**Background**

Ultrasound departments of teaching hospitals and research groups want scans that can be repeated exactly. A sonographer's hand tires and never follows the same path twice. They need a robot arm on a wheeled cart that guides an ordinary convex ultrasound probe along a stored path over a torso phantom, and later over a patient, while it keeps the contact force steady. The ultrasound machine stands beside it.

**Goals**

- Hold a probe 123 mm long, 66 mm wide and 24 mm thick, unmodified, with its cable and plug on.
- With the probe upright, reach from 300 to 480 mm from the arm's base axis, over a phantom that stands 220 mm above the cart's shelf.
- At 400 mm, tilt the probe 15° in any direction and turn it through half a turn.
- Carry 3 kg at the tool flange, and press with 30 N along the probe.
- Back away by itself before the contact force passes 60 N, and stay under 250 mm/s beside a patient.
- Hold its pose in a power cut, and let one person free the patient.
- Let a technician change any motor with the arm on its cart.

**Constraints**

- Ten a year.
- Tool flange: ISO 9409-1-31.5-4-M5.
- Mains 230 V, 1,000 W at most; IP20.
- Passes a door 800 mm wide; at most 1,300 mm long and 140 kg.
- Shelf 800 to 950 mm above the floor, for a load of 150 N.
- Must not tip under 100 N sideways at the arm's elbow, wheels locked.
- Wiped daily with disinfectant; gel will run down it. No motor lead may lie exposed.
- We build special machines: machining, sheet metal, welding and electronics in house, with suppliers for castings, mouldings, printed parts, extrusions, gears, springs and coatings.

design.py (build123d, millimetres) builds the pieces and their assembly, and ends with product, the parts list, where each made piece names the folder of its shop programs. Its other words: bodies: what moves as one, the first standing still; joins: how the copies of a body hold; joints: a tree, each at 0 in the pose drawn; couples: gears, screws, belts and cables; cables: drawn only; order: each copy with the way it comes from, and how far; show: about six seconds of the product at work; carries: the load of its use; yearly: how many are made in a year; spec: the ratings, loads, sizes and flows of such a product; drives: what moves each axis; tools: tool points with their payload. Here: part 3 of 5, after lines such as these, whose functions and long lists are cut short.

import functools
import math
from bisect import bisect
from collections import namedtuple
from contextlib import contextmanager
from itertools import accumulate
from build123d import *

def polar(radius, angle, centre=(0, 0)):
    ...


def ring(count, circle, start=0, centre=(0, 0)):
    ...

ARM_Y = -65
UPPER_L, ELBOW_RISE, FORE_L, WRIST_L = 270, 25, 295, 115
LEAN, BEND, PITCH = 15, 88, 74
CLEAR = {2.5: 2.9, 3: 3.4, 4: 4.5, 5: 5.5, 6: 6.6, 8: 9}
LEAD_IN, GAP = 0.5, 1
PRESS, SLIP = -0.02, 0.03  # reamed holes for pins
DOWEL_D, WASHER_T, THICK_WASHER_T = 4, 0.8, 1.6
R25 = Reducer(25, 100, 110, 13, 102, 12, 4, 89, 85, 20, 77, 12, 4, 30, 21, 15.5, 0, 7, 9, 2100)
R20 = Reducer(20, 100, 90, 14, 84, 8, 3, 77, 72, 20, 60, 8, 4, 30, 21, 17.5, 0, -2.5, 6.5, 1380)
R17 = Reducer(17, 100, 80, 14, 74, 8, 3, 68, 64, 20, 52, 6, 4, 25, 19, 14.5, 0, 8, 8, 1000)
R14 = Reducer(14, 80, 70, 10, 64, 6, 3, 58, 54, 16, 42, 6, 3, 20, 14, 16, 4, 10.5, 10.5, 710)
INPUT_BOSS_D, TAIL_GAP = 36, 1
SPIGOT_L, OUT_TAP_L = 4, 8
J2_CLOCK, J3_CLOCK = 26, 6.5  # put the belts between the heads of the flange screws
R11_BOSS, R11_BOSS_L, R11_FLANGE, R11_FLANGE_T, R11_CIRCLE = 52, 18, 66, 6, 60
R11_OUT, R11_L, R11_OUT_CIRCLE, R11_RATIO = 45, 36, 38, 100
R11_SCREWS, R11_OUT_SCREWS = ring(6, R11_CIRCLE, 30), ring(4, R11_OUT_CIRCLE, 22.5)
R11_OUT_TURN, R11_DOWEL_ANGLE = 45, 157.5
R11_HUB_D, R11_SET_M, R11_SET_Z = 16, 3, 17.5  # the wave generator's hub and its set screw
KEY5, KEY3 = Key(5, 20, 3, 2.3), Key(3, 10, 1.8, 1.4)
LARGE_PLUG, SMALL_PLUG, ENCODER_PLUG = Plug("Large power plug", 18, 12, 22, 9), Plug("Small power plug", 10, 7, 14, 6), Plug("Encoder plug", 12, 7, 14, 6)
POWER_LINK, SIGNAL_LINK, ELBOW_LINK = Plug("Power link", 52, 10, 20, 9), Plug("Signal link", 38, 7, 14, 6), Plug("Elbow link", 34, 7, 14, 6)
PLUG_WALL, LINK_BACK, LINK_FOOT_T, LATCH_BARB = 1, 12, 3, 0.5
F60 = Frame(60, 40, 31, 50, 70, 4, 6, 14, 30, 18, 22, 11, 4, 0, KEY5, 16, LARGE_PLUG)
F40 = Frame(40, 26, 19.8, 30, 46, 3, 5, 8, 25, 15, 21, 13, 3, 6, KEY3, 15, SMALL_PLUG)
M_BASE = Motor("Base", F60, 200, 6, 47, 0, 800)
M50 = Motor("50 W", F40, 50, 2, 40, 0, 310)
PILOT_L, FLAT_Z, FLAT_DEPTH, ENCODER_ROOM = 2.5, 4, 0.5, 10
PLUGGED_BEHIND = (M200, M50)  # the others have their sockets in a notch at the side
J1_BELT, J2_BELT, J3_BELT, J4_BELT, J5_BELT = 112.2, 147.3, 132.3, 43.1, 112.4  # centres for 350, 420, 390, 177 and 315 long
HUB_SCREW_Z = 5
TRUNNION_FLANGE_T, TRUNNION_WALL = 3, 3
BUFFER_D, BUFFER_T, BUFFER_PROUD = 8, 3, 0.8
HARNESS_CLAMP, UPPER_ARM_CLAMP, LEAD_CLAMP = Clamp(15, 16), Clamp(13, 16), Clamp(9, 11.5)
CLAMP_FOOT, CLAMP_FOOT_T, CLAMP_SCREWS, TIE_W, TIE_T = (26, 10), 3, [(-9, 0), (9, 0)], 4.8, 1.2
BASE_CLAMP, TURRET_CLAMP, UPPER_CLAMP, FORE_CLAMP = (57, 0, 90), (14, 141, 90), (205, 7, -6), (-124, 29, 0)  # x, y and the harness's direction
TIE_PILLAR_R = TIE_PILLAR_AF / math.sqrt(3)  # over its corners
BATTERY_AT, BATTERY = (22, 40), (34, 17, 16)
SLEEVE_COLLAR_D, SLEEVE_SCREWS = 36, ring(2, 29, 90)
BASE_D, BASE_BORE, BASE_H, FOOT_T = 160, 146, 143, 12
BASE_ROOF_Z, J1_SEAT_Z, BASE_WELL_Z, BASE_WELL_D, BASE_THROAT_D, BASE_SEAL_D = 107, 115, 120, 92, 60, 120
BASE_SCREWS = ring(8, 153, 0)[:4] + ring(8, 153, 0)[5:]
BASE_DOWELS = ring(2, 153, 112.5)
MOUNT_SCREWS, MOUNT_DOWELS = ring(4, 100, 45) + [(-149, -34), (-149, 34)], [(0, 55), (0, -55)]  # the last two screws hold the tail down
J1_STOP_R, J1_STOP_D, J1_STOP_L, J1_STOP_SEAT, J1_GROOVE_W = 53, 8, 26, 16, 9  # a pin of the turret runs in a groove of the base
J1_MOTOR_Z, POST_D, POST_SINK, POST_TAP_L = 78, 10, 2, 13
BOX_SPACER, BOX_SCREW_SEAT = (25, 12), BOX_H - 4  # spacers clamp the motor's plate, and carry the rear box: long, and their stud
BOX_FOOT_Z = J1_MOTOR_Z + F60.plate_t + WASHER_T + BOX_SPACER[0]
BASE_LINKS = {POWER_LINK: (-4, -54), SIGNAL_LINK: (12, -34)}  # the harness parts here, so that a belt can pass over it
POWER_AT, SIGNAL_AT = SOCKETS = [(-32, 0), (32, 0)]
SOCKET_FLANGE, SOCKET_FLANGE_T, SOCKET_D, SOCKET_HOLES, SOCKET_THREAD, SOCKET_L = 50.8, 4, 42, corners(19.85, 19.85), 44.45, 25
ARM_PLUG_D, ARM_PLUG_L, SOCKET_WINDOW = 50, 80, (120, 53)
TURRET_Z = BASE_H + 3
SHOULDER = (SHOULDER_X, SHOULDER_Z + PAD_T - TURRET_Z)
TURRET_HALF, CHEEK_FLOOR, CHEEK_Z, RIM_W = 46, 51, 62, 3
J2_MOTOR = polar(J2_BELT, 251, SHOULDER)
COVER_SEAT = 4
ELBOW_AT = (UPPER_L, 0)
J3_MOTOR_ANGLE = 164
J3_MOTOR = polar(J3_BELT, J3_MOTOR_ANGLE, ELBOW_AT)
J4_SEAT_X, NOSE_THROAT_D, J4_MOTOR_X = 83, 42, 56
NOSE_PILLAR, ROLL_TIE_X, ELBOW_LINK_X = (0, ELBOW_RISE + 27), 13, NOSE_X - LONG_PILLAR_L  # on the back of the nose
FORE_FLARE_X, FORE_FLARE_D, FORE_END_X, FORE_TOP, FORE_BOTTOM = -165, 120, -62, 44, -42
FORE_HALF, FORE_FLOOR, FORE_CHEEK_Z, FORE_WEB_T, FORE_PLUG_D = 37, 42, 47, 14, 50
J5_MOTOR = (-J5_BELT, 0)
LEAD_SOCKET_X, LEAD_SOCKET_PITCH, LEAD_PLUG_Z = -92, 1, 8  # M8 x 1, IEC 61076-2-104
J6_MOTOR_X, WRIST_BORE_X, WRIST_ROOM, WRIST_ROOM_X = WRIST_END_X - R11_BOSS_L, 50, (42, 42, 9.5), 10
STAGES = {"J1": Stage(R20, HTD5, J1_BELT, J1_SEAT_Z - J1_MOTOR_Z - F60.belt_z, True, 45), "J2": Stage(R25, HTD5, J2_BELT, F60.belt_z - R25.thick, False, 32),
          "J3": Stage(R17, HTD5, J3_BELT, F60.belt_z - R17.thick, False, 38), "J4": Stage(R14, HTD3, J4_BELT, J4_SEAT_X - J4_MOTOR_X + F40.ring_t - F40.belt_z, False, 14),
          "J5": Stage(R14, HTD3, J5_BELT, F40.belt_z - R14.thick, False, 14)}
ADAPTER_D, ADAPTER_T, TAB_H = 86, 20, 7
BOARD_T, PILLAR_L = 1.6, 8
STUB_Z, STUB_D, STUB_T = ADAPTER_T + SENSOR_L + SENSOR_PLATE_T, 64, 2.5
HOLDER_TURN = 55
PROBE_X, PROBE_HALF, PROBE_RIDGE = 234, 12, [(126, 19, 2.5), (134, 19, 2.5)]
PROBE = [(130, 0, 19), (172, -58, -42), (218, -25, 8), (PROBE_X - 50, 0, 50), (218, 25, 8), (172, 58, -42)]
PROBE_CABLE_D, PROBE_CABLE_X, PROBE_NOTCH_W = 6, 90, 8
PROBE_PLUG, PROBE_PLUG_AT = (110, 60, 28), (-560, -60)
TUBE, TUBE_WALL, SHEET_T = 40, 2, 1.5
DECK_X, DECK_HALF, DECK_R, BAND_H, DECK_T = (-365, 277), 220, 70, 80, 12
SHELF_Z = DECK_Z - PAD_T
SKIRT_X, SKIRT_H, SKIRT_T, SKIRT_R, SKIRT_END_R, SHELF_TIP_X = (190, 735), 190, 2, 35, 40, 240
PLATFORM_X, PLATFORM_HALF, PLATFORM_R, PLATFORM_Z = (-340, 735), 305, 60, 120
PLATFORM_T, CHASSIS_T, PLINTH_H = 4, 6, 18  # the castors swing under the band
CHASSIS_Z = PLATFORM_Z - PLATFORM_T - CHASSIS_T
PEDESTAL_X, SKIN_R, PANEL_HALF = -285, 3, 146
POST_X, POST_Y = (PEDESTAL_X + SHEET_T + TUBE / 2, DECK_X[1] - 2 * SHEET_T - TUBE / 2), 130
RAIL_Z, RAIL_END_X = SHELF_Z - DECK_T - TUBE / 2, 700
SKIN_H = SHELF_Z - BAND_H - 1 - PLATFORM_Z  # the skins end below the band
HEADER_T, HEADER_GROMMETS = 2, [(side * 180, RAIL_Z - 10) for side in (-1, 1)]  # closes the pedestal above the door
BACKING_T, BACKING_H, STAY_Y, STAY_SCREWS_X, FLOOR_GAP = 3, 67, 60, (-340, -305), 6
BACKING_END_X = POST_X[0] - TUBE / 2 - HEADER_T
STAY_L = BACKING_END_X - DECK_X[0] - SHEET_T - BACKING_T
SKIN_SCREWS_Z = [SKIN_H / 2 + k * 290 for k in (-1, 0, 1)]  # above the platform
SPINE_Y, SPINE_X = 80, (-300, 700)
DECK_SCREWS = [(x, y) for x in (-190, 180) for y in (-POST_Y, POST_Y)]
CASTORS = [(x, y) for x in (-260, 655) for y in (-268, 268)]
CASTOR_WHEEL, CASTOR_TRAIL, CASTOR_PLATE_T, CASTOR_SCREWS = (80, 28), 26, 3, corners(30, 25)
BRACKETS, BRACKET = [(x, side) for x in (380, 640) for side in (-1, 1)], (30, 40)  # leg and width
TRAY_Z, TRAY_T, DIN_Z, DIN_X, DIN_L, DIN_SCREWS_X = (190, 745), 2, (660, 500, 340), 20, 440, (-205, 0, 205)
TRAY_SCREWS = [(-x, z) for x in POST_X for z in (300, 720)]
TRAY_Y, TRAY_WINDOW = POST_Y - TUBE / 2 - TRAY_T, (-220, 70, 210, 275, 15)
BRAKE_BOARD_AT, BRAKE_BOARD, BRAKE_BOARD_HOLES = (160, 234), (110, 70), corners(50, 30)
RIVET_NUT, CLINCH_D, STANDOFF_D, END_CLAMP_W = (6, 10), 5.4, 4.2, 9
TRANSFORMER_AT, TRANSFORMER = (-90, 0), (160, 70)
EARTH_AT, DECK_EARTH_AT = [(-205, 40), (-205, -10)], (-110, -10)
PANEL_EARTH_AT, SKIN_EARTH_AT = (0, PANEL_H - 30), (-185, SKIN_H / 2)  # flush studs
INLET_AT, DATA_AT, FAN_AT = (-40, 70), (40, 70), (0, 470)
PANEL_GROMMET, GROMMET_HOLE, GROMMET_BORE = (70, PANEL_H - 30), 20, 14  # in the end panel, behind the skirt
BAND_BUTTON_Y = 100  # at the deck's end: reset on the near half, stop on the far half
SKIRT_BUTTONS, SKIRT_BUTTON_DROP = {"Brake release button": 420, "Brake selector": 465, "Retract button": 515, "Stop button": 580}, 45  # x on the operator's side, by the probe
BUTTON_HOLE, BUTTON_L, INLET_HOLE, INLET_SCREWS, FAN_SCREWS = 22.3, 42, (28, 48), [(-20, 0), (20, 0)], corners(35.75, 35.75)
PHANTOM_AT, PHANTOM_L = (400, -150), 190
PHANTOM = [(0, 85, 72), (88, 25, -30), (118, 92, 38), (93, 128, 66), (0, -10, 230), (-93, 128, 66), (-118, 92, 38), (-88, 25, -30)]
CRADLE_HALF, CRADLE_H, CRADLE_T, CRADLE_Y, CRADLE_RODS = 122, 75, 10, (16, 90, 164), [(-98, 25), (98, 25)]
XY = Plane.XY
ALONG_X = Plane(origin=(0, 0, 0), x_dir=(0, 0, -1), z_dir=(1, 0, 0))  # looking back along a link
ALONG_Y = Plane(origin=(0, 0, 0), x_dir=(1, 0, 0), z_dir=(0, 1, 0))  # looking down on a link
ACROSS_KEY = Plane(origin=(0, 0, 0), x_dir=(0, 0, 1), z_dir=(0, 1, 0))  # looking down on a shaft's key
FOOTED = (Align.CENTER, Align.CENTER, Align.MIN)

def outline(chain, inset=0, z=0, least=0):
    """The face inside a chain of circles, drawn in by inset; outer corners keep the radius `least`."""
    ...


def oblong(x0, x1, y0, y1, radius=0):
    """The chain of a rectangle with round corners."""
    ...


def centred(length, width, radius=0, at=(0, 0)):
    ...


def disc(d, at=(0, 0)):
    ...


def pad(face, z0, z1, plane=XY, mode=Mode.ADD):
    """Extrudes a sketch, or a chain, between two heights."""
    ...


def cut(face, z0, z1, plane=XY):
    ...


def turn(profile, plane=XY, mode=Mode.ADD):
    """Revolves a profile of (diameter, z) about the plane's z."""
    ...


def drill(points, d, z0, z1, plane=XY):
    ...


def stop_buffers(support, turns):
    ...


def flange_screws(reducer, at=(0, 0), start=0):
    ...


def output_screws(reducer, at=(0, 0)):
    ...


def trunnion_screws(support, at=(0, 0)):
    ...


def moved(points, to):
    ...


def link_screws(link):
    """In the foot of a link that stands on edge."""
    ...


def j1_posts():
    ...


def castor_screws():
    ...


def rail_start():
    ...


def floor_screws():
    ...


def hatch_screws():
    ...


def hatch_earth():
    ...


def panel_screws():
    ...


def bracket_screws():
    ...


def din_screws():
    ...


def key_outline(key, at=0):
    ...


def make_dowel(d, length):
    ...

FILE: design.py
def beside_pillar(bore):
    return TIE_PILLAR_R + bore / 2


def make_tie(bore):
    """Round a pillar on the origin, and the leads that lie along it on +x."""
    chain = [(0, 0, TIE_PILLAR_R), (beside_pillar(bore), 0, bore / 2)]
    with BuildPart() as tie:
        pad(outline(chain, -TIE_T), -TIE_W / 2, TIE_W / 2)
        pad(centred(4, 4, 0.5, (0, TIE_PILLAR_R + 2)), -TIE_W / 2, TIE_W / 2)
        cut(chain, -TIE_W / 2, TIE_W / 2)
    return tie.part


def plug_nose(plug, play=0):
    """One corner is cut off as the key."""
    x, y = plug.width / 2 + play, plug.height / 2 + play
    return Face(Wire.make_polygon([(x, -y), (x, y), (2 - x, y), (-x, y - 2), (-x, -y)]))


def plug_socket(plug, plane=XY):
    """A shroud that opens toward the plane's z, with the latch's lug on its +x side."""
    side = plug.width / 2 + PLUG_WALL
    pad(centred(2 * side, plug.height + 2 * PLUG_WALL), 0, plug.nose, plane)
    pad(oblong(side, side + LATCH_BARB, -2, 2), plug.nose - 2, plug.nose, plane)
    cut(plug_nose(plug, 0.03), 0, plug.nose, plane)


def make_plug(plug):
    """z = 0 on its socket's floor."""
    side, catch = plug.width / 2 + PLUG_WALL, plug.nose - 2
    arm = side + LATCH_BARB + 0.1
    latch = [(0, plug.length - 2), (arm, plug.length - 2), (arm, catch), (side + 0.05, catch), (side + 0.05, catch - 0.5), (arm, catch - 2), (arm + 0.8, catch - 2), (arm + 0.8, plug.length), (0, plug.length)]
    with BuildPart() as piece:
        pad(plug_nose(plug), 0, plug.length)
        pad(Face(Wire.make_polygon(latch)), -2, 2, Plane.XZ)
    return piece.part


def make_link_socket(link):
    """The fixed half of an in-line link: in the base on a foot at its -x edge, in the elbow with a lug for the pillar's end."""
    side, thick = link.width / 2 + PLUG_WALL, link.height + 2 * PLUG_WALL
    with BuildPart() as socket:
        pad(centred(2 * side, thick), -LINK_BACK, 0)
        plug_socket(link)
        if link in BASE_LINKS:
            pad(centred(thick + 16, LINK_BACK, 2, (0, -LINK_BACK / 2)), -side - LINK_FOOT_T, -side, Plane.YZ)
            drill([(y, z) for z, y in link_screws(link)], CLEAR[3], -side - LINK_FOOT_T, -side, Plane.YZ)
        else:
            axis = beside_pillar(LEAD_CLAMP.bore)
            pad(oblong(-4, 4, thick / 2 - PLUG_WALL / 2, axis + 3.5), 0, LINK_FOOT_T)
            drill([(0, axis)], CLEAR[3], 0, LINK_FOOT_T)
    return socket.part

def make_encoder_battery():
    length, width, height = BATTERY
    with BuildPart() as battery:
        pad(centred(length, width, 1), 0, height / 2)
        pad(disc(14.5, (0, height - 7.25)), -12.5, 12.5, Plane.YZ)
    return battery.part


def make_grommet(sheet):
    """z = 0 on the sheet's outside."""
    lip = GROMMET_HOLE + 4
    with BuildPart() as grommet:
        turn([(GROMMET_BORE, 1.5), (lip - 2, 1.5), (lip, 0), (GROMMET_HOLE + 0.2, 0), (GROMMET_HOLE + 0.2, -sheet), (GROMMET_HOLE + 1.5, -sheet), (GROMMET_HOLE - 1, -sheet - 2),
              (GROMMET_BORE, -sheet - 2)])
    return grommet.part


def make_blanking_plug(d):
    with BuildPart() as plug:
        turn([(0, 0), (d - 3, 0), (d - 3, -4), (d - 1, -4), (d + 0.25, -3), (d + 0.25, 0), (d + 4, 0), (d + 3, 1.2), (0, 1.2)])
    return plug.part


# ---------------------------------------------------------------- reducers: z = 0 on the flange's input side


def shaft_flat(d, z0, z1):
    cut(oblong(d / 2 - FLAT_DEPTH, d, -d, d), z0, z1)


def keyseat(d, key, z):
    cut(key_outline(key, z), d / 2 - key.seat, d, ACROSS_KEY)


def make_reducer_case(r):
    """Flange, outer ring of the crossed-roller bearing, and flexspline."""
    race, cup, back = -r.thick / 2 - 2, r.out - 18.2, -r.thick - SPIGOT_L
    with BuildPart() as case:
        turn([(r.shaft + 0.1, 0), (r.flange - 0.03, 0), (r.flange - 0.03, -r.thick), (r.spigot - 0.03, -r.thick), (r.spigot - 0.03, back), (r.out + 0.1, back), (r.out + 0.1, race - 2),
              (r.out + 4.1, race), (r.out + 0.1, race + 2), (r.out + 0.1, -3.5), (cup, -3.5), (cup, 6 - r.thick - r.reach), (cup - 1.6, 6 - r.thick - r.reach), (cup - 1.6, -3.5), (r.shaft + 0.1, -3.5)])
        if r.boss:
            pad(disc(INPUT_BOSS_D) - disc(r.shaft + 0.1), 0, r.boss)
        drill(flange_screws(r), CLEAR[r.m], 0, -r.thick)
    return case.part


def make_reducer_output(r):
    """Circular spline and inner ring of the crossed-roller bearing."""
    race, face, d = -r.thick / 2 - 2, -r.thick - r.reach, r.out - 0.03
    with BuildPart() as output:
        turn([(r.shaft + 0.1, face), (d - 1, face), (d, face + LEAD_IN), (d, race - 2), (d + 4, race), (d, race + 2), (d, -4), (r.out - 18, -4), (r.out - 18, face + 5), (r.shaft + 0.1, face + 5)])
        drill(output_screws(r), r.out_m, face, face + OUT_TAP_L)
    return output.part


def make_wave_generator(r):
    """Hollow shaft and cam, with their bearings."""
    face, cam = -r.thick - r.reach, r.out - 20
    with BuildPart() as generator:
        turn([(r.bore, face - r.tail), (r.shaft, face - r.tail), (r.shaft, face + 6), (cam, face + 6), (cam, -4), (r.shaft, -4), (r.shaft, r.shaft_l), (r.bore, r.shaft_l)])
        shaft_flat(r.shaft, r.boss + 1, r.shaft_l)
        keyseat(r.shaft, KEY3, r.key_z)
    return generator.part


def make_tool_reducer_case():
    back = -R11_BOSS_L - R11_FLANGE_T
    with BuildPart() as case:
        turn([(F40.pilot, 0), (R11_BOSS, 0), (R11_BOSS, -R11_BOSS_L), (R11_FLANGE, -R11_BOSS_L), (R11_FLANGE, back), (R11_OUT + 0.1, back), (R11_OUT + 0.1, -22), (R11_OUT + 4.1, -20),
              (R11_OUT + 0.1, -18), (R11_OUT + 0.1, -15), (F40.pilot, -15)])
        drill(R11_SCREWS, CLEAR[3], -R11_BOSS_L, back)
        drill(ring(4, F40.circle, 45), 3, 0, -7)
    return case.part


def make_tool_reducer_output():
    d = R11_OUT - 0.03
    with BuildPart() as output:
        turn([(0, -R11_L), (d, -R11_L), (d, -22), (d + 4, -20), (d, -18), (d, -15.5), (F40.pilot - 0.2, -15.5), (F40.pilot - 0.2, -4), (F40.pilot - 1.2, -4), (F40.pilot - 1.2, -26), (0, -26)])
        drill(R11_OUT_SCREWS, 3, -R11_L, 7 - R11_L)
        drill([polar(R11_OUT_CIRCLE / 2, 180 - R11_OUT_TURN - R11_DOWEL_ANGLE)], DOWEL_D + SLIP, -R11_L, 6 - R11_L)
    return output.part


def make_tool_wave_generator():
    """Comes loose with its reducer. Its H7 bore slides onto the motor's h6 shaft up to the end of the flat, which drives it; a set screw keeps it there."""
    with BuildPart() as generator:
        turn([(0, -FLAT_Z), (F40.pilot - 1.4, -FLAT_Z), (F40.pilot - 1.4, -10), (R11_HUB_D, -10), (R11_HUB_D, -F40.shaft_l), (0, -F40.shaft_l)])
        cut((disc(F40.shaft) - outline(oblong(F40.shaft / 2 - FLAT_DEPTH, 9, -9, 9))).face(), 0, -F40.shaft_l)
        drill([(0, -R11_SET_Z)], R11_SET_M, 0, R11_HUB_D, Plane.YZ)
    return generator.part


# ---------------------------------------------------------------- motors: z = 0 on the flange, the shaft points up


def motor_section(f):
    return (outline(centred(f.square, f.square)) & outline(centred(2 * f.flank, 2 * f.flank)).rotate(Axis.Z, 45)).face()


def motor_length(m):
    return m.stator_l + m.brake_l + m.frame.encoder_l


def make_stator(m):
    f = m.frame
    with BuildPart() as stator:
        pad((outline(centred(f.square, f.square)) & disc(2 * f.corner - 0.2)).face(), -f.flange_t, 0)
        pad(motor_section(f), -m.stator_l, -f.flange_t)
        pad(disc(f.pilot - 0.03), 0, PILOT_L)
        drill(ring(4, f.circle, 45), CLEAR[f.m], 0, -f.flange_t)
        drill([(0, 0)], f.shaft + 0.06, PILOT_L, -m.stator_l)
        drill([(0, 0)], f.square / 2 + 1, -9, 7 - m.stator_l)
    return stator.part


def make_rotor(m):
    """Shaft with its magnets, brake disc and code wheel."""
    f, back = m.frame, -m.stator_l - m.brake_l
    with BuildPart() as rotor:
        pad(disc(f.shaft), back - 8, f.shaft_l)
        pad(disc(f.square / 2), 7.3 - m.stator_l, -9.3)
        if m.brake_l:
            pad(disc(f.square - 12), -m.stator_l - 7, -m.stator_l - 4)
        pad(disc(f.square / 2), back - 6, back - 5)
        shaft_flat(f.shaft, FLAT_Z, f.shaft_l)
        if m is not M50:
            keyseat(f.shaft, f.key, f.key_z)
    return rotor.part


def make_brake(m):
    f, front = m.frame, -m.stator_l
    with BuildPart() as brake:
        pad(motor_section(f), front - m.brake_l, front)
        drill([(0, 0)], f.shaft + 2, front, front - m.brake_l)
        drill([(0, 0)], f.square - 10, front - 3.8, front - 7.2)
    return brake.part


def motor_sockets(m):
    """The floors of the socket for power and brake and of that for the encoder, side by side, with their latches outward."""
    f, back = m.frame, -motor_length(m)
    plugs = (f.plug, ENCODER_PLUG)
    across = [-(ENCODER_PLUG.width + 3) / 2, (f.plug.width + 3) / 2]
    if m in PLUGGED_BEHIND:
        return {plug: Plane((0, y, back + f.encoder_l - ENCODER_ROOM - 1), (0, y, 0), (0, 0, -1)) for plug, y in zip(plugs, across)}
    return {plug: Plane((-f.square / 4 - 3, y, back + f.plug.height / 2 + 2), (0, y, 0), (-1, 0, 0)) for plug, y in zip(plugs, across)}


def make_encoder(m):
    """The end cap, with its two sockets."""
    f, back, front = m.frame, -motor_length(m), -m.stator_l - m.brake_l
    with BuildPart() as cap:
        pad(motor_section(f), back, front)
        drill([(0, 0)], f.square / 2 + 2, front, front - ENCODER_ROOM)
        if m in PLUGGED_BEHIND:
            cut(disc(2 * f.square), back, front - ENCODER_ROOM - 1)
        else:
            cut(oblong(-f.square, -f.square / 4 - 3, -f.square, f.square), back, front - 2)
        for plug, plane in motor_sockets(m).items():
            plug_socket(plug, plane)
    return cap.part


def pulley_d(belt, teeth):
    return teeth * belt.pitch / math.pi - 2 * belt.pitch_line


def pulley(belt, teeth, bore, key, middle, hub_d, hub_z, screw_z, flanges):
    """A key drives it; one set screw bears on the key, the other on the shaft's flat."""
    d, half = pulley_d(belt, teeth), belt.width / 2 + 0.5
    with BuildPart() as wheel:
        pad(disc(d), middle - half, middle + half)
        drill(ring(teeth, d - 0.2 * belt.pitch), 0.6 * belt.pitch, middle - half, middle + half)
        for side in flanges:
            pad(disc(d + belt.pitch), middle + side * half, middle + side * (half + 1))
        if hub_d:
            pad(disc(hub_d), hub_z, middle - half - 1)
        drill([(0, 0)], bore, hub_z, middle + half + 1)
        cut(oblong(-key.width / 2, key.width / 2, 0, bore / 2 + key.way), hub_z, middle + half + 1)
        drill([(0, screw_z)], belt.set_m, 0, d, Plane.YZ)
        drill([(screw_z, 0)], belt.set_m, 0, d, ACROSS_KEY)
    return wheel.part


def make_motor_pulley(belt, frame):
    return pulley(belt, belt.small, frame.shaft, frame.key, frame.belt_z, frame.shaft + 11, frame.ring_t + frame.plate_t + 1, frame.screw_z, (1, -1))


def pulley_screw_z(stage):
    return HUB_SCREW_Z if stage.hub else stage.middle


def make_reducer_pulley(stage):
    """It has no flange at its free end, so the belt slides on sideways."""
    belt, shaft = stage.belt, stage.reducer.shaft
    return pulley(belt, belt.large, shaft, KEY3, stage.middle, stage.hub and shaft + 12, 0.5, pulley_screw_z(stage), (-1,))


def make_belt(belt, centres):
    """The driven pulley is on the origin, the motor on +x."""
    chain = [(0, 0, pulley_d(belt, belt.large) / 2), (centres, 0, pulley_d(belt, belt.small) / 2)]
    with BuildPart() as band:
        pad(outline(chain, -belt.back) - outline(chain), -belt.width / 2, belt.width / 2)
    return band.part


# ---------------------------------------------------------------- probe, phantom, castors and electrics


def make_probe():
    with BuildPart() as probe:
        pad(PROBE, -PROBE_HALF, PROBE_HALF)
        fillet(probe.edges().group_by(Axis.Z)[0] + probe.edges().group_by(Axis.Z)[-1], 4)
        pad(PROBE_RIDGE, -2, 2)
    return probe.part


def make_probe_plug():
    length, width, height = PROBE_PLUG
    with BuildPart() as plug:
        pad(oblong(-length, 0, -width / 2, width / 2, 10), 0, height)
        fillet(plug.edges().group_by(Axis.Z)[-1], 4)
        pad(disc(14, (0, height / 2)), -1, 20, Plane.YZ)
    return plug.part


def make_relief_sleeve():
    """z = 0 on the holder's face; the rubber neck is wider than the notch."""
    with BuildPart() as sleeve:
        turn([(PROBE_CABLE_D, -4), (PROBE_NOTCH_W + 0.3, -4), (PROBE_NOTCH_W + 0.3, 0), (11, 0), (10, 24), (PROBE_CABLE_D, 24)])
    return sleeve.part


def make_lead_socket():
    """M8 panel socket with its angled plug, whose lead leaves toward +y."""
    with BuildPart() as socket:
        turn([(0, -7), (8, -7), (8, 0), (11, 0), (11, 2.5), (9.5, 2.5), (9.5, 11), (7.5, 12), (0, 12)])
        pad(disc(6.5, (0, LEAD_PLUG_Z)), -12, 0, Plane.XZ)
    return socket.part


def make_arm_socket():
    """z = 0 on the foot plate's underside."""
    with BuildPart() as socket:
        pad(centred(SOCKET_FLANGE, SOCKET_FLANGE, 5), -SOCKET_FLANGE_T, 0)
        turn([(0, -SOCKET_L), (SOCKET_THREAD, -SOCKET_L), (SOCKET_THREAD, -SOCKET_FLANGE_T), (SOCKET_D - 0.6, -SOCKET_FLANGE_T), (SOCKET_D - 0.6, FOOT_T), (0, FOOT_T)])
        drill(SOCKET_HOLES, 3.7, -SOCKET_FLANGE_T, 0)
    return socket.part


def make_arm_plug():
    with BuildPart() as plug:
        turn([(0, -SOCKET_L), (SOCKET_THREAD, -SOCKET_L), (SOCKET_THREAD, -DECK_T - 2), (ARM_PLUG_D, -DECK_T - 2), (ARM_PLUG_D, -36), (SOCKET_D, -39), (SOCKET_D, 10 - ARM_PLUG_L),
              (32, -ARM_PLUG_L), (0, -ARM_PLUG_L)])
    return plug.part


def make_phantom():
    with BuildPart() as torso:
        pad(PHANTOM, -PHANTOM_L, 0)
        fillet(torso.edges().group_by(Axis.Z)[0] + torso.edges().group_by(Axis.Z)[-1], 8)
        drill([(side * 120, 90) for side in (1, -1)], 34, -PHANTOM_L, 0)
    return torso.part


def make_phantom_bone():
    return make_dowel(34, PHANTOM_L)


def make_phantom_hip():
    with BuildPart() as hip:
        pad(((outline(PHANTOM, -3) - outline(PHANTOM)) & outline(oblong(120, 200, 85, 180))).faces().sort_by(SortBy.AREA)[-1], 12 - PHANTOM_L, -12)
    return hip.part


def make_cradle_plate():
    with BuildPart() as plate:
        pad(oblong(-CRADLE_HALF, CRADLE_HALF, 0, CRADLE_H), -CRADLE_T / 2, CRADLE_T / 2)
        cut(PHANTOM, -CRADLE_T, CRADLE_T)
        drill(CRADLE_RODS, 12, -CRADLE_T, CRADLE_T)
    return plate.part


def make_cradle_rod():
    front, back = CRADLE_T / 2 - CRADLE_Y[0], -CRADLE_T / 2 - CRADLE_Y[-1]
    with BuildPart() as rod:
        turn([(0, back), (12, back), (12, front), (27, front), (27, front + 3), (23, front + 5), (0, front + 5)])
    return rod.part


def make_castor_plate():
    with BuildPart() as plate:
        pad(centred(77, 67, 6), -CASTOR_PLATE_T, 0)
        turn([(0, -CASTOR_PLATE_T), (48, -CASTOR_PLATE_T), (48, -10), (12, -10), (12, -14.2), (20, -14.2), (20, -16), (0, -16)])
        drill(CASTOR_SCREWS, CLEAR[6], -CASTOR_PLATE_T, 0)
    return plate.part


def castor_axle():
    return (CASTOR_TRAIL, CASTOR_WHEEL[0] / 2 - CHASSIS_Z)


def make_castor_fork():
    half = CASTOR_WHEEL[1] / 2 + 0.5
    with BuildPart() as fork:
        pad([(*castor_axle(), 11), (32, -15, 4.9), (-17, -15, 4.9)], -half - 2.5, half + 2.5, Plane.XZ)
        cut(oblong(-50, 80, -half, half), -14, -100)
        drill([(0, 0)], 12.1, 0, -15)
        pad(disc(10, castor_axle()), -half, half, Plane.XZ)
        for start, end in (((34, -13), (60, -31)), ((60, -31), (84, -45)), ((84, -45), (112, -45))):  # the brake's pedal
            pad([(*start, 1.5), (*end, 1.5)], -12, 12, Plane.XZ)
    return fork.part


def make_castor_wheel():
    d, width = CASTOR_WHEEL
    with BuildPart() as wheel:
        Cylinder(d / 2, width)
        fillet(wheel.edges().filter_by(GeomType.CIRCLE), 6)
        drill([(0, 0)], 10.1, -width, width)
    return wheel.part


def make_din_rail():
    """Top-hat rail, EN 60715, 35 x 7.5."""
    profile = [(13.5, 0), (13.5, 6.5), (17.5, 6.5), (17.5, 7.5), (12.5, 7.5), (12.5, 1)]
    with BuildPart() as rail:
        pad(Face(Wire.make_polygon(profile + [(-y, z) for y, z in profile[::-1]])), -DIN_L / 2, DIN_L / 2, Plane.YZ)
        drill([(x, 0) for x in DIN_SCREWS_X], CLEAR[4], 0, 1)
    return rail.part


def make_rail_unit(width, height, depth):
    """A cased unit that clips on the rail, with a row of terminals above and below."""
    with BuildPart() as unit:
        pad(centred(width, height, 1.5), 4.5, depth)
        cut(centred(width, 35), 6.5, 7.5)
        cut(centred(width, 34), 4.5, 6.5)
        for side in (1, -1):
            cut(centred(width, 24, 0, (0, side * height / 2)), depth - 16, depth)
            drill([((k - (width // 7 - 1) / 2) * 6, side * (height / 2 - 6)) for k in range(int(width // 7))], 3.5, depth - 16, depth - 20)
    return unit.part


def make_end_clamp():
    with BuildPart() as clamp:
        pad(centred(END_CLAMP_W, 50, 1.5), 4.5, 36)
        cut(centred(END_CLAMP_W, 35), 4.5, 7.5)
        drill([(0, -12), (0, 12)], 5.5, 36, 22)
    return clamp.part


def make_transformer():
    d, height = TRANSFORMER
    with BuildPart() as toroid:
        Cylinder(d / 2, height, align=FOOTED)
        fillet(toroid.edges().group_by(Axis.Z)[-1], 14)
        drill([(0, 0)], CLEAR[8], 0, height)
        drill([(0, 0)], 40, 14, height)
    return toroid.part


def make_panel_unit(head_d, head_l, stem_d=29):
    """A button or socket for a 22 mm hole."""
    with BuildPart() as unit:
        turn([(0, -BUTTON_L), (20, -BUTTON_L), (20, -14), (22, -14), (22, 0), (stem_d, 0), (stem_d, 0.4 * head_l), (head_d, 0.4 * head_l + 1), (head_d, 0.8 * head_l), (0.7 * head_d, head_l), (0, head_l)])
    return unit.part


def make_release_button():
    """It lies sunk in a collar, out of the way of a palm."""
    with BuildPart() as button:
        add(make_panel_unit(29, 16))
        drill([(0, 0)], 18, 8, 16)
    return button.part


def make_brake_selector():
    with BuildPart() as selector:
        add(make_panel_unit(24, 12))
        pad(centred(2, 8), 12, 18)
        pad(disc(20, (0, 26)), -1, 1, Plane.YZ)  # the key
    return selector.part


def make_mains_inlet():
    """IEC 60320 C14, with fuses, switch and filter."""
    with BuildPart() as inlet:
        pad(centred(50, 52, 3), 0, 3)
        pad(centred(INLET_HOLE[0] - 0.6, INLET_HOLE[1] - 0.6, 1), -45, 0)
        cut(centred(24, 16, 2, (0, -11)), 3, -13)
        for at in ((-7, -13), (7, -13), (0, -9)):
            pad(centred(2, 4, 0, at), -13, 0)
        pad(centred(19, 12, 1, (0, 14)), 3, 6)
        drill(INLET_SCREWS, CLEAR[3], 0, 3)
    return inlet.part


def make_fan():
    with BuildPart() as fan:
        pad(outline(centred(80, 80, 4)) - disc(76), -25, 0)
        pad(disc(30), -24, -2)
        for k in range(7):
            pad(outline(oblong(10, 39, -3, 3)).rotate(Axis.Z, k * 360 / 7), -24, -21)
        drill(FAN_SCREWS, 4.4, 0, -25)
    return fan.part


# ---------------------------------------------------------------- where the links stand

FLIP = Rot(180, 0, 0)
FRONT = Plane.XZ.location  # x right, y up, z toward the viewer
BASE = Pos(0, ARM_Y, SHELF_Z)
TURRET = BASE * Pos(0, 0, TURRET_Z) * FRONT
UPPER = TURRET * Location(SHOULDER, 90 - LEAN)
ELBOW = UPPER * Location(ELBOW_AT, -BEND)
FORE = ELBOW * Pos(FORE_L, ELBOW_RISE)
WRIST = FORE * Rot(0, 0, -PITCH)
TOOL = WRIST * ALONG_X.offset(WRIST_L).location
HOLDER = TOOL * Plane(origin=(0, 0, 0), x_dir=(0, 0, 1), z_dir=(*polar(1, HOLDER_TURN + 90), 0)).location
SENSOR, STUB = TOOL * Pos(0, 0, ADAPTER_T), TOOL * Pos(0, 0, STUB_Z) * Rot(0, 0, HOLDER_TURN)
LEAD_SOCKET = FORE * ALONG_Y.location * Pos(LEAD_SOCKET_X, 0, FORE_TOP)
ELBOW_END, FORE_END, WRIST_END = (link * ALONG_X.location for link in (ELBOW, FORE, WRIST))
TRAY = Plane(origin=(0, -TRAY_Y, 0), x_dir=(-1, 0, 0), z_dir=(0, 1, 0)).location
HATCH = Pos(0, DECK_HALF, PLATFORM_Z) * FRONT  # its outside; z points into the cart
DOOR = Plane(origin=(PEDESTAL_X - SHEET_T, 0, PLATFORM_Z), x_dir=(0, -1, 0), z_dir=(-1, 0, 0)).location
END_PANEL = Plane(origin=(DECK_X[1], 0, PLATFORM_Z), x_dir=(0, 1, 0), z_dir=(1, 0, 0)).location
HEADER = Pos(rail_start() - HEADER_T, 0, 0) * Plane.YZ.location
BAND_STOP, BAND_RESET = (Plane(origin=(DECK_X[0], y, SHELF_Z - BAND_H / 2), x_dir=(0, -1, 0), z_dir=(-1, 0, 0)).location for y in (BAND_BUTTON_Y, -BAND_BUTTON_Y))
SKIRT_PLACES = {piece: Pos(x, DECK_HALF + SKIRT_T, SHELF_Z - SKIRT_BUTTON_DROP) * ALONG_Y.location for piece, x in SKIRT_BUTTONS.items()}
PHANTOM_PLACE = Pos(*PHANTOM_AT, SHELF_Z) * FRONT

# The input side of each reducer's flange, and the back of each motor's plate; a motor's sockets are on its -x side or at its back
J1_IN, J1_MOTOR_PLACE = BASE * Pos(0, 0, J1_SEAT_Z) * FLIP, BASE * Pos(-J1_BELT, 0, J1_MOTOR_Z)
J2_IN, J2_MOTOR_PLACE = TURRET * Pos(*SHOULDER, CHEEK_FLOOR + R25.thick) * Rot(0, 0, J2_CLOCK), TURRET * Pos(*J2_MOTOR, CHEEK_FLOOR)
J3_IN, J3_MOTOR_PLACE = UPPER * Pos(*ELBOW_AT, CHEEK_FLOOR + R17.thick) * Rot(0, 0, J3_CLOCK), UPPER * Pos(*J3_MOTOR, CHEEK_FLOOR) * Rot(0, 0, J3_MOTOR_ANGLE - 180)
J4_IN, J4_MOTOR_PLACE = ELBOW_END * Pos(0, ELBOW_RISE, J4_SEAT_X) * FLIP, ELBOW_END * Pos(0, ELBOW_RISE - J4_BELT, J4_MOTOR_X) * Rot(0, 0, 90)
J5_IN, J5_MOTOR_PLACE = FORE * Pos(0, 0, FORE_FLOOR + R14.thick), FORE * Pos(*J5_MOTOR, FORE_FLOOR)
J6_MOTOR_PLACE = WRIST_END * Pos(0, 0, J6_MOTOR_X)
HALF_TURN = Rot(0, 0, 180)
LINK_PLACES = {link: BASE * Plane((*at, FOOT_T + LINK_FOOT_T + link.width / 2 + PLUG_WALL), (0, 0, 1), (1, 0, 0)).location for link, at in BASE_LINKS.items()}
LINK_PLACES[ELBOW_LINK] = ELBOW_END * Pos(NOSE_PILLAR[0], NOSE_PILLAR[1] - beside_pillar(LEAD_CLAMP.bore), ELBOW_LINK_X) * Rot(0, 180, 0)

# The units on the three rails: width, height, depth, rail, places along it
RAIL_UNITS = {"Servo drive": (36, 120, 95, 0, [-10 + 44 * k for k in range(6)]), "Safety relay": (45, 100, 115, 0, [-60]), "Contactor": (45, 80, 90, 0, [-112, -160]),
              "Breaker": (36, 85, 75, 2, [180]), "Motor supply": (110, 125, 150, 2, [65]), "Logic supply": (40, 125, 115, 2, [-50]), "Terminal strip": (84, 60, 50, 2, [-140]),
              "Control computer": (150, 110, 75, 1, [100]), "Shunt regulator": (40, 110, 90, 1, [-10]), "Network switch": (32, 110, 85, 1, [-62]),
              "Backup module": (88, 124, 117, 1, [-140]), "Fuse block": (42, 80, 70, 1, [205]), "Logic fuse block": (21, 60, 55, 2, [-14.5])}


# ---------------------------------------------------------------- every copy, in the order of assembly
# The screws of the arm and the set screws of its pulleys and of J6's wave generator go in with medium thread locker
# The ABS platform cover, shelf board and deck pad are bonded to the steel with elastic polyurethane adhesive

PLACES, BODIES, JOINS, STEPS = {}, {"cart": []}, [], [[]]
UP, DOWN, NEAR, FAR = (0, 0, 1), (0, 0, -1), (0, -1, 0), (0, 1, 0)


def point(place, at=(0, 0, 0)):
    return [round(v, 3) for v in (place * Pos(*at)).position]


def way(place, along=UP):
    return [round(v, 6) for v in (place * Pos(*along)).position - place.position]


def copy(piece, body, place):
    PLACES.setdefault(piece, []).append(place)
    name = f"{piece}-{len(PLACES[piece])}"
    BODIES.setdefault(body, []).append(name)
    return name


def step(names, source, travel):
    STEPS[-1].append({"put": names, "from": list(source), "travel": travel} if STEPS[-1] else {"put": names})
    return names


def comes_by(*moves):
    """Gives the last step a way of several straight moves, from its place outward."""
    STEPS[-1][-1] = {"put": STEPS[-1][-1]["put"], "path": [list(move) for move in moves]}


def fit(piece, body, places, source=None, travel=60, **joined):
    """Puts copies in, along their own z unless a source is given; joined: kind of join = what they are joined to."""
    places = [places] if isinstance(places, Location) else places
    names = step([copy(piece, body, p) for p in places], source or way(places[0]), travel)
    for kind, others in joined.items():
        JOINS.extend([name, other, kind] for name in names for other in ([others] if isinstance(others, str) else others))
    return names[0] if len(names) == 1 else names


def spots(frame, points, z, under=False):
    return [frame * Pos(x, y, z) * (FLIP if under else Location()) for x, y in points]


def screws(size, body, frame, points, z, under=False, washers=False):
    m, length = size.split("M")[-1].split()[-1].split("x")
    if washers:
        fit(f"Washer M{m}", body, spots(frame, points, z, under), travel=30)
        z += (-1 if under else 1) * (WASHER_T if m == "4" else THICK_WASHER_T)
    return fit(size if " " in size else f"Screw {size}", body, spots(frame, points, z, under), travel=float(length) + 60)


@contextmanager
def aside(name, source, travel):
    STEPS.append([])
    yield
    steps = STEPS.pop()
    STEPS[-1].append({"group": name, "steps": steps})
    STEPS[-1].append({"put": ["@" + name], "from": list(source), "travel": travel})


AXES = {}  # the copies that make up each axis's drive


def fit_pulley(piece, belt, body, place, shaft, key, key_z, screw_z):
    length = belt.set_m + 1
    fit(f"Key {key.width}x{key.length}", body, place * ACROSS_KEY.offset(shaft / 2 - key.seat).location * Pos(key_z, 0), travel=15)
    wheel = fit(piece, body, place)
    fit(f"Set screw M{belt.set_m}", body, place * ACROSS_KEY.offset(shaft / 2 - key.seat + key.width + length).location * Pos(screw_z, 0), travel=30)
    fit(f"Set screw M{belt.set_m}", body, place * Plane.YZ.offset(shaft / 2 - FLAT_DEPTH + length).location * Pos(0, screw_z), travel=30)
    return wheel


def reducer_parts(size, place, bodies, output_turn):
    return [copy(f"Reducer {size} {part}", body, place * Rot(0, 0, angle)) for part, body, angle in zip(("case", "output", "wave generator"), bodies, (0, output_turn, 0))]


def fit_reducer(axis, place, parent, child, output_turn=0):
    """A reducer with its pulley."""
    inner, stage = f"{axis} input", STAGES[axis]
    reducer = stage.reducer
    parts = reducer_parts(reducer.size, place, (parent, child, inner), output_turn)
    step(parts, way(place), 80)
    wheel = fit_pulley(f"{axis} pulley", stage.belt, inner, place, reducer.shaft, KEY3, reducer.key_z, pulley_screw_z(stage))
    AXES.setdefault(axis, {}).update(reducer=reducer, case=parts[0], output=parts[1], generator=parts[2], wheel=wheel, input=place, parent=parent, child=child)


def fit_motor(axis, motor, place, body):
    parts = [("stator", body), ("rotor", f"{axis} rotor"), ("encoder", body)] + [("brake", body)] * bool(motor.brake_l)
    names = step([copy(f"{motor.name} motor {part}", b, place) for part, b in parts], way(place, DOWN), 80)
    AXES.setdefault(axis, {}).update(motor=motor, stator=names[0], rotor=names[1], cap=names[2], place=place)


def motor_screws(size, body, place, f):
    for at in ring(4, f.circle, 45):  # sideways into the corners of the frame
        screws(size, body, place, [at], -f.flange_t, under=True)
        comes_by(way(place, (0, 0, -20)), way(place, (*at, 0)))


def fit_drive(axis, motor, place, body, plate, plate_turn=0, motor_turn=0, set_back=False):
    """A motor with its plate and pulley."""
    f, belt = motor.frame, STAGES[axis].belt
    fit(plate, body, place * Rot(0, 0, plate_turn))
    place = place * Rot(0, 0, motor_turn) * Pos(0, 0, -f.ring_t * set_back)
    if set_back:
        fit("Motor ring", body, place, way(place, DOWN))
    fit_motor(axis, motor, place, body)
    motor_screws("M4x10" if f is F60 else "M3x14" if set_back else "M3x8", body, place, f)
    AXES[axis]["pinion"] = fit_pulley(f"Motor pulley {belt.pitch}M", belt, f"{axis} rotor", place, f.shaft, f.key, f.key_z, f.screw_z)


def fit_plugs(axis, *onward):
    """A motor's two plugs; onward: their way out of the link, once they are off their sockets."""
    a = AXES[axis]
    for plug, plane in motor_sockets(a["motor"]).items():
        place = a["place"] * plane.location
        fit(plug.name, a["parent"], place, travel=40, snap=a["cap"])
        if onward:
            comes_by(way(place, (0, 0, plug.nose + 1)), way(place, (-2.5, 0, 0)), *onward)


def fit_link(link, body):
    place = LINK_PLACES[link]
    socket = fit(f"{link.name} socket", body, place, UP if link in BASE_LINKS else None)
    if link in BASE_LINKS:
        screws("M3x8", body, BASE * Pos(*BASE_LINKS[link]), link_screws(link), FOOT_T + LINK_FOOT_T)
    else:
        screws("M3x8", body, place, [(0, beside_pillar(LEAD_CLAMP.bore))], LINK_FOOT_T)
    fit(f"{link.name} plug", body, place, travel=40, snap=socket)


def fit_tie(piece, body, place, pillar):
    JOINS.append([name := copy(piece, body, place), pillar, "tie"])
    STEPS[-1].append({"put": [name], "in_place": "tied"})


def fit_belt(axis):
    a = AXES[axis]
    motor = Plane(a["place"]).offset(a["motor"].frame.belt_z)
    driven = motor.from_local_coords((*tuple(motor.to_local_coords(a["input"].position))[:2], 0))
    a["belt"] = copy(f"{axis} belt", a["parent"], Plane(origin=driven, x_dir=motor.origin - driven, z_dir=motor.z_dir).location)
    STEPS[-1].append({"put": [a["belt"]], "in_place": "wound"})  # an endless belt: slid onto the reducer's pulley before the motor stands in the way, then over the motor's, and tensioned with a spring balance


def fit_bearing(support, link, half, parent, child, housing):
    place = link * Pos(0, 0, -half)
    _, outer = step([copy(f"Bearing {support.bearing} {part} ring", body, place) for part, body in (("inner", parent), ("outer", child))], way(link, DOWN), 40)
    JOINS.append([outer, housing, "glue"])


def fit_buffers(support, turns, link, half, body, housing):
    fit("Stop buffer", body, spots(link, stop_buffers(support, turns), BUFFER_T - half, under=True), glue=housing)


def fit_sleeve(piece, body, place):
    fit(piece, body, place, travel=200)
    screws("M3x8", body, place, SLEEVE_SCREWS, 2)


EARTH_POINTS = []  # the top of each bonding screw or stud


def fit_earth_screw(place, travel=60):
    fit("Lock washer M6", "cart", place, travel=travel)
    fit("Earth screw", "cart", place * Pos(0, 0, WASHER_T), travel=travel)
    EARTH_POINTS.append(place * Pos(0, 0, WASHER_T + 6))


def fit_earth_stud(place, sheet):
    """z = 0 on the sheet's outside; the stud points into the cart."""
    fit("Earth stud", "cart", place, way(place, DOWN), 20, press=sheet)
    fit("Lock washer M4", "cart", place * Pos(0, 0, SHEET_T), travel=20)
    fit("Nut M4", "cart", place * Pos(0, 0, SHEET_T + WASHER_T), travel=20)
    EARTH_POINTS.append(place * Pos(0, 0, 10))


def fit_trunnion(piece, support, joint, floor, body):
    place = joint * Rot(0, 0, support.stop_at) * Pos(0, 0, -floor) * FLIP
    fit(piece, body, place)
    screws("M3x8", body, joint, trunnion_screws(support), -floor - TRUNNION_FLANGE_T, under=True)


def fit_dowels(link, points, half, body, core):
    fit("Dowel 4x10", body, spots(link, points, half - 5.5), press=core)
    fit("Dowel 4x10", body, spots(link, points, 5.5 - half, under=True), press=core)


def fit_clamp(piece, body, link, at, floor):
    place = link * Pos(*at[:2], floor) * Rot(0, 0, at[2]) * (FLIP if floor < 0 else Location())
    fit(piece, body, place)
    screws("M3x8", body, place, CLAMP_SCREWS, CLAMP_FOOT_T)


def fit_panel_unit(piece, place, sheet):
    fit(piece, "cart", place)
    fit("Panel nut", "cart", place * Pos(0, 0, -sheet) * FLIP)


def fit_covers(name, link, z, points, body):
    for piece, side in ((f"{name} cover", 1), (f"{name} far cover", -1)):
        fit(piece, body, link * Pos(0, 0, side * z), way(link, (0, 0, side)))
        screws("M3x10", body, link, points, side * (z + COVER_SEAT), under=side < 0)


def fit_board(piece, body, frame, holes, z):
    fit(piece, body, frame * Pos(0, 0, z))
    screws("M3x6", body, frame, holes, z + BOARD_T)


def turned_over(z, height):
    return Pos(0, 0, z + height) * FLIP

def build_frame():
    lengthwise = Plane(origin=(0, 0, 0), x_dir=(0, 1, 0), z_dir=(1, 0, 0)).location
    chassis = fit("Chassis", "cart", Pos(0, 0, CHASSIS_Z))
    fit("Spine", "cart", [Pos(SPINE_X[0], y, CHASSIS_Z - TUBE / 2) * lengthwise for y in (-SPINE_Y, SPINE_Y)], DOWN, weld=chassis)
    posts = fit("Post", "cart", [Location((x, y, CHASSIS_Z + CHASSIS_T), 180 * (x < 0)) for y in (-POST_Y, POST_Y) for x in POST_X], weld=chassis)
    rails = [fit("Rail", "cart", Pos(rail_start(), y, RAIL_Z) * lengthwise, UP, weld=under) for y, under in ((-POST_Y, posts[:2]), (POST_Y, posts[2:]))]
    fit("Cross tube", "cart", [Pos(x, POST_Y - TUBE / 2, RAIL_Z) * FRONT for x in (*POST_X, RAIL_END_X - TUBE)], UP, weld=rails)
    header = fit("Header", "cart", HEADER, (-1, 0, 0), weld=rails)
    stays = fit("Band stay", "cart", [Pos(BACKING_END_X - STAY_L, side * STAY_Y, RAIL_Z) * lengthwise for side in (-1, 1)], (-1, 0, 0), weld=header)
    fit("Band backing", "cart", Pos(0, 0, SHELF_Z - BAND_H), (-1, 0, 0), 100, weld=[header, *stays])
    fit("Header grommet", "cart", spots(HEADER, HEADER_GROMMETS, 0, under=True), press=header)
    comes_by((-10, 0, 0), (0, 0, 60))
    for k, at in enumerate(floor_screws()):
        fit("Rivet nut", "cart", Pos(*at, RAIL_Z - TUBE / 2 + RIVET_NUT[1]) * FLIP, crimp=stays[k // 2])
    for post, (y, x) in zip(posts, [(y, x) for y in (-POST_Y, POST_Y) for x in POST_X]):
        walls = [Plane((x + math.copysign(TUBE / 2, x), y, PLATFORM_Z + z), z_dir=(x, 0, 0)) for z in SKIN_SCREWS_Z]
        walls += [Plane((x, y + TUBE / 2, z), z_dir=FAR) for at, z in TRAY_SCREWS if at == -x and y < 0]
        for wall in walls:  # setting upsets a bulge behind the tube's wall
            fit("Rivet nut", "cart", wall.offset(-RIVET_NUT[1]).location, travel=30, crimp=post)
    for k, at in enumerate(CASTORS, 1):
        place = Pos(*at, CHASSIS_Z)
        step([copy("Castor plate", "cart", place), copy("Castor fork", f"castor {k}", place), copy("Castor wheel", f"wheel {k}", place * FRONT * Pos(*castor_axle()))], DOWN, 60)
    screws("Button screw M6x10", "cart", Location(), castor_screws(), CHASSIS_Z - CASTOR_PLATE_T, under=True, washers=True)
    cover = fit("Platform cover", "cart", Pos(0, 0, PLATFORM_Z - PLATFORM_T), (1, 0, 0), 1100, glue=chassis)
    fit("Plinth band", "cart", Pos(0, 0, PLATFORM_Z - PLINTH_H), NEAR, 300, glue=[chassis, cover])
    fit("Plinth band", "cart", turned_over(PLATFORM_Z - PLINTH_H, PLINTH_H), FAR, 300, glue=[chassis, cover])
    return rails


def build_electrics():
    floor = Pos(*TRANSFORMER_AT, CHASSIS_Z + CHASSIS_T)
    fit("Transformer", "cart", floor, travel=800)
    for at in EARTH_AT:
        fit_earth_screw(Pos(*at, CHASSIS_Z + CHASSIS_T), 800)
    screws("M8x30", "cart", floor, [(0, 0)], 14)
    fit("Lock nut M8", "cart", spots(floor, [(0, 0)], -CHASSIS_T, under=True))
    with aside("electronics tray", UP, 0):
        tray = fit("Tray", "cart", TRAY * Pos(0, 0, -TRAY_T))
        fit("Clinch nut", "cart", spots(TRAY, din_screws(), -TRAY_T, under=True), press=tray)
        fit("Standoff", "cart", spots(TRAY * Pos(*BRAKE_BOARD_AT), BRAKE_BOARD_HOLES, -TRAY_T), NEAR, press=tray)
        fit_board("Brake board", "cart", TRAY * Pos(*BRAKE_BOARD_AT), BRAKE_BOARD_HOLES, PILLAR_L - TRAY_T)
        rails = fit("Mounting rail", "cart", [TRAY * Pos(DIN_X, z) for z in DIN_Z])
        screws("Button screw M4x6", "cart", TRAY, din_screws(), 1)
        for piece, (*_, row, places) in RAIL_UNITS.items():
            fit(piece, "cart", [TRAY * Pos(x, DIN_Z[row]) for x in places], snap=rails[row])
        for piece in ("Motor supply", "Backup module"):
            width, *_, row, (x,) = RAIL_UNITS[piece]
            fit("End clamp", "cart", [TRAY * Pos(x + side * (width + END_CLAMP_W) / 2, DIN_Z[row]) for side in (-1, 1)], clamp=rails[row])
    comes_by((0, 20, 0), (-700, 0, 0))
    for side, points in ((-1, TRAY_SCREWS[:2]), (1, TRAY_SCREWS[2:])):
        screws("Button screw M4x12", "cart", TRAY, points, 0)
        comes_by((0, 60, 0), (side * 600, 0, 0))


def build_base():
    foot = fit("Foot plate", "cart", BASE)
    fit("Dowel 4x10", "cart", spots(BASE, BASE_DOWELS, FOOT_T - 6), press=foot)
    for piece, at in (("Arm socket", POWER_AT), ("Signal socket", SIGNAL_AT)):
        fit(piece, "cart", BASE * Pos(*at), DOWN)
        screws("M3x12", "cart", BASE, moved(SOCKET_HOLES, at), -SOCKET_FLANGE_T, under=True)
    fit_clamp("Harness clamp", "cart", BASE, BASE_CLAMP, FOOT_T)
    for link in BASE_LINKS:
        fit_link(link, "cart")
    fit("Motor post", "cart", spots(BASE, j1_posts(), FOOT_T - POST_SINK))
    base = fit("Base", "cart", BASE, travel=160)
    screws("M4x16", "cart", BASE, BASE_SCREWS + j1_posts(), 5, under=True)
    fit("Stop buffer", "cart", BASE * Pos(-J1_STOP_R, 0, BASE_H - BUFFER_T), glue=base)
    with aside("J1 reducer", UP, 90):
        fit_reducer("J1", J1_IN, "cart", "turret")
    screws("M3x20", "cart", BASE, flange_screws(R20), J1_SEAT_Z + R20.thick)
    with aside("J1 motor", UP, 150):
        fit_drive("J1", M_BASE, J1_MOTOR_PLACE, "cart", "Base motor plate", motor_turn=180)
        fit_plugs("J1")
    comes_by((0, 0, 0.5), (-150, 0, 0))
    fit("Washer M4", "cart", spots(BASE, j1_posts(), J1_MOTOR_Z + F60.plate_t), travel=30)
    fit("Box spacer", "cart", spots(BASE, j1_posts(), BOX_FOOT_Z - BOX_SPACER[0]))
    fit_belt("J1")
    fit("Box gasket", "cart", BASE, travel=140, glue=[foot, base])
    fit("Rear box", "cart", BASE, travel=140)
    screws("M3x10", "cart", BASE, j1_posts(), BOX_SCREW_SEAT)
    fit("J1 seal", "cart", BASE * Pos(0, 0, BASE_H), glue=base)


def build_cart():
    rails = build_frame()
    build_electrics()
    deck = fit("Deck plate", "cart", Pos(0, 0, SHELF_Z - DECK_T))
    for side, points in ((-1, DECK_SCREWS[::2]), (1, DECK_SCREWS[1::2])):
        screws("M8x12", "cart", Location(), points, RAIL_Z + TUBE / 2 - TUBE_WALL, under=True)
        comes_by((0, 0, -70), (0, side * 200, 0))
    fit_earth_screw(Pos(*DECK_EARTH_AT, SHELF_Z - DECK_T) * FLIP)
    fit("Dowel 6x20", "cart", spots(BASE, MOUNT_DOWELS, -10), press=deck)
    with aside("base", UP, 60):
        build_base()
    for piece, z in (("Washer M8", -DECK_T), ("Screw M8x25", -DECK_T - THICK_WASHER_T)):
        fit(piece, "cart", spots(BASE, MOUNT_SCREWS, z, under=True))
        comes_by((0, 0, -80), (0, 400, 0))
    for piece, at in (("Arm plug", POWER_AT), ("Signal plug", SIGNAL_AT)):
        fit(piece, "cart", BASE * Pos(*at))
        comes_by((0, 0, -60), (0, 400, 0))
    for piece, place, source in (("Pedestal skin", Pos(0, 0, PLATFORM_Z), NEAR), ("Far skin", turned_over(PLATFORM_Z, SKIN_H), FAR)):
        with aside(piece.lower(), source, 200):
            skin = fit(piece, "cart", place)
            fit_earth_stud(place * Plane.YZ.offset(PEDESTAL_X).location * Pos(*SKIN_EARTH_AT), skin)
            if source == FAR:
                fit("Clinch nut", "cart", spots(HATCH, hatch_screws(), 2 * SHEET_T), press=skin)
    with aside("end panel", way(END_PANEL), 500):
        panel = fit("End panel", "cart", END_PANEL * Pos(0, 0, -SHEET_T))
        fit_earth_stud(END_PANEL * Pos(*PANEL_EARTH_AT) * FLIP, panel)
        fit("Panel grommet", "cart", END_PANEL * Pos(*PANEL_GROMMET), press=panel)
    screws("Button screw M4x12", "cart", END_PANEL, panel_screws(), 0)
    with aside("door", way(DOOR), 150):
        fit_earth_stud(DOOR * Pos(*PANEL_EARTH_AT) * FLIP, fit("Service door", "cart", DOOR * Pos(0, 0, -SHEET_T)))
        fit_panel_unit("Data socket", DOOR * Pos(*DATA_AT), SHEET_T)
        fit("Mains inlet", "cart", DOOR * Pos(*INLET_AT))
        fit("Nut M3", "cart", spots(DOOR, moved(INLET_SCREWS, INLET_AT), -SHEET_T, under=True))
        screws("M3x8", "cart", DOOR, moved(INLET_SCREWS, INLET_AT), 3)
        fit("Fan", "cart", DOOR * Pos(*FAN_AT, -SHEET_T), way(DOOR, DOWN))
        screws("Button screw M4x30", "cart", DOOR, moved(FAN_SCREWS, FAN_AT), 0)
        fit("Nut M4", "cart", spots(DOOR, moved(FAN_SCREWS, FAN_AT), -SHEET_T - 25, under=True))
    comes_by((-62, 0, 0), (0, 0, -30), (-150, 0, 0))
    screws("Button screw M4x12", "cart", DOOR, panel_screws(), 0)
    for piece, place, button, source in (("Reset button", Pos(0, 0, SHELF_Z - BAND_H), BAND_RESET, NEAR), ("Stop button", turned_over(SHELF_Z - BAND_H, BAND_H), BAND_STOP, FAR)):
        fit("Deck band", "cart", place, source, 250, glue=[deck, "Band backing-1"])
        fit_panel_unit(piece, button, SHEET_T + BACKING_T)
        comes_by((BUTTON_L, 0, 0), (0, 0, -80))
    fit("Band floor", "cart", Pos(0, 0, RAIL_Z - TUBE / 2 - SHEET_T))
    comes_by((0, 0, -40), (-150, 0, 0))
    screws("Button screw M4x12", "cart", Location(), floor_screws(), RAIL_Z - TUBE / 2 - SHEET_T, under=True)
    fit("Shelf board", "cart", Pos(0, 0, SHELF_Z - DECK_T), glue=rails)
    with aside("skirt", (1, 0, 0), 600):
        skirt = fit("Skirt", "cart", Pos(0, 0, SHELF_Z - SKIRT_H))
        for x, side in BRACKETS:  # spot-welded
            fit("Skirt bracket", "cart", Plane(origin=(x + side * BRACKET[1] / 2, side * DECK_HALF, SHELF_Z - DECK_T), x_dir=(0, -side, 0), z_dir=(-side, 0, 0)).location * FLIP * Pos(0, 0, -BRACKET[1]),
                (0, -side, 0), weld=skirt)
        for piece, place in SKIRT_PLACES.items():
            fit_panel_unit(piece, place, SKIRT_T)
    screws("Tapping screw 3.5x9.5", "cart", Location(), bracket_screws(), SHELF_Z - DECK_T - SKIRT_T, under=True)
    comes_by((0, 0, -250), (450, 0, 0))
    top = fit("Deck pad", "cart", Pos(0, 0, SHELF_Z), travel=180, glue=deck)
    JOINS.extend([bead, other, "glue"] for bead in [copy("Foot sealant", "cart", BASE)] for other in (top, "Foot plate-1"))
    STEPS[-1].append({"put": ["Foot sealant-1"], "in_place": "poured"})
    with aside("hatch cover", FAR, 100):
        fit_earth_stud(HATCH * Pos(*hatch_earth()), fit("Hatch cover", "cart", HATCH))
    screws("Button screw M4x6", "cart", HATCH, hatch_screws(), 0, under=True)
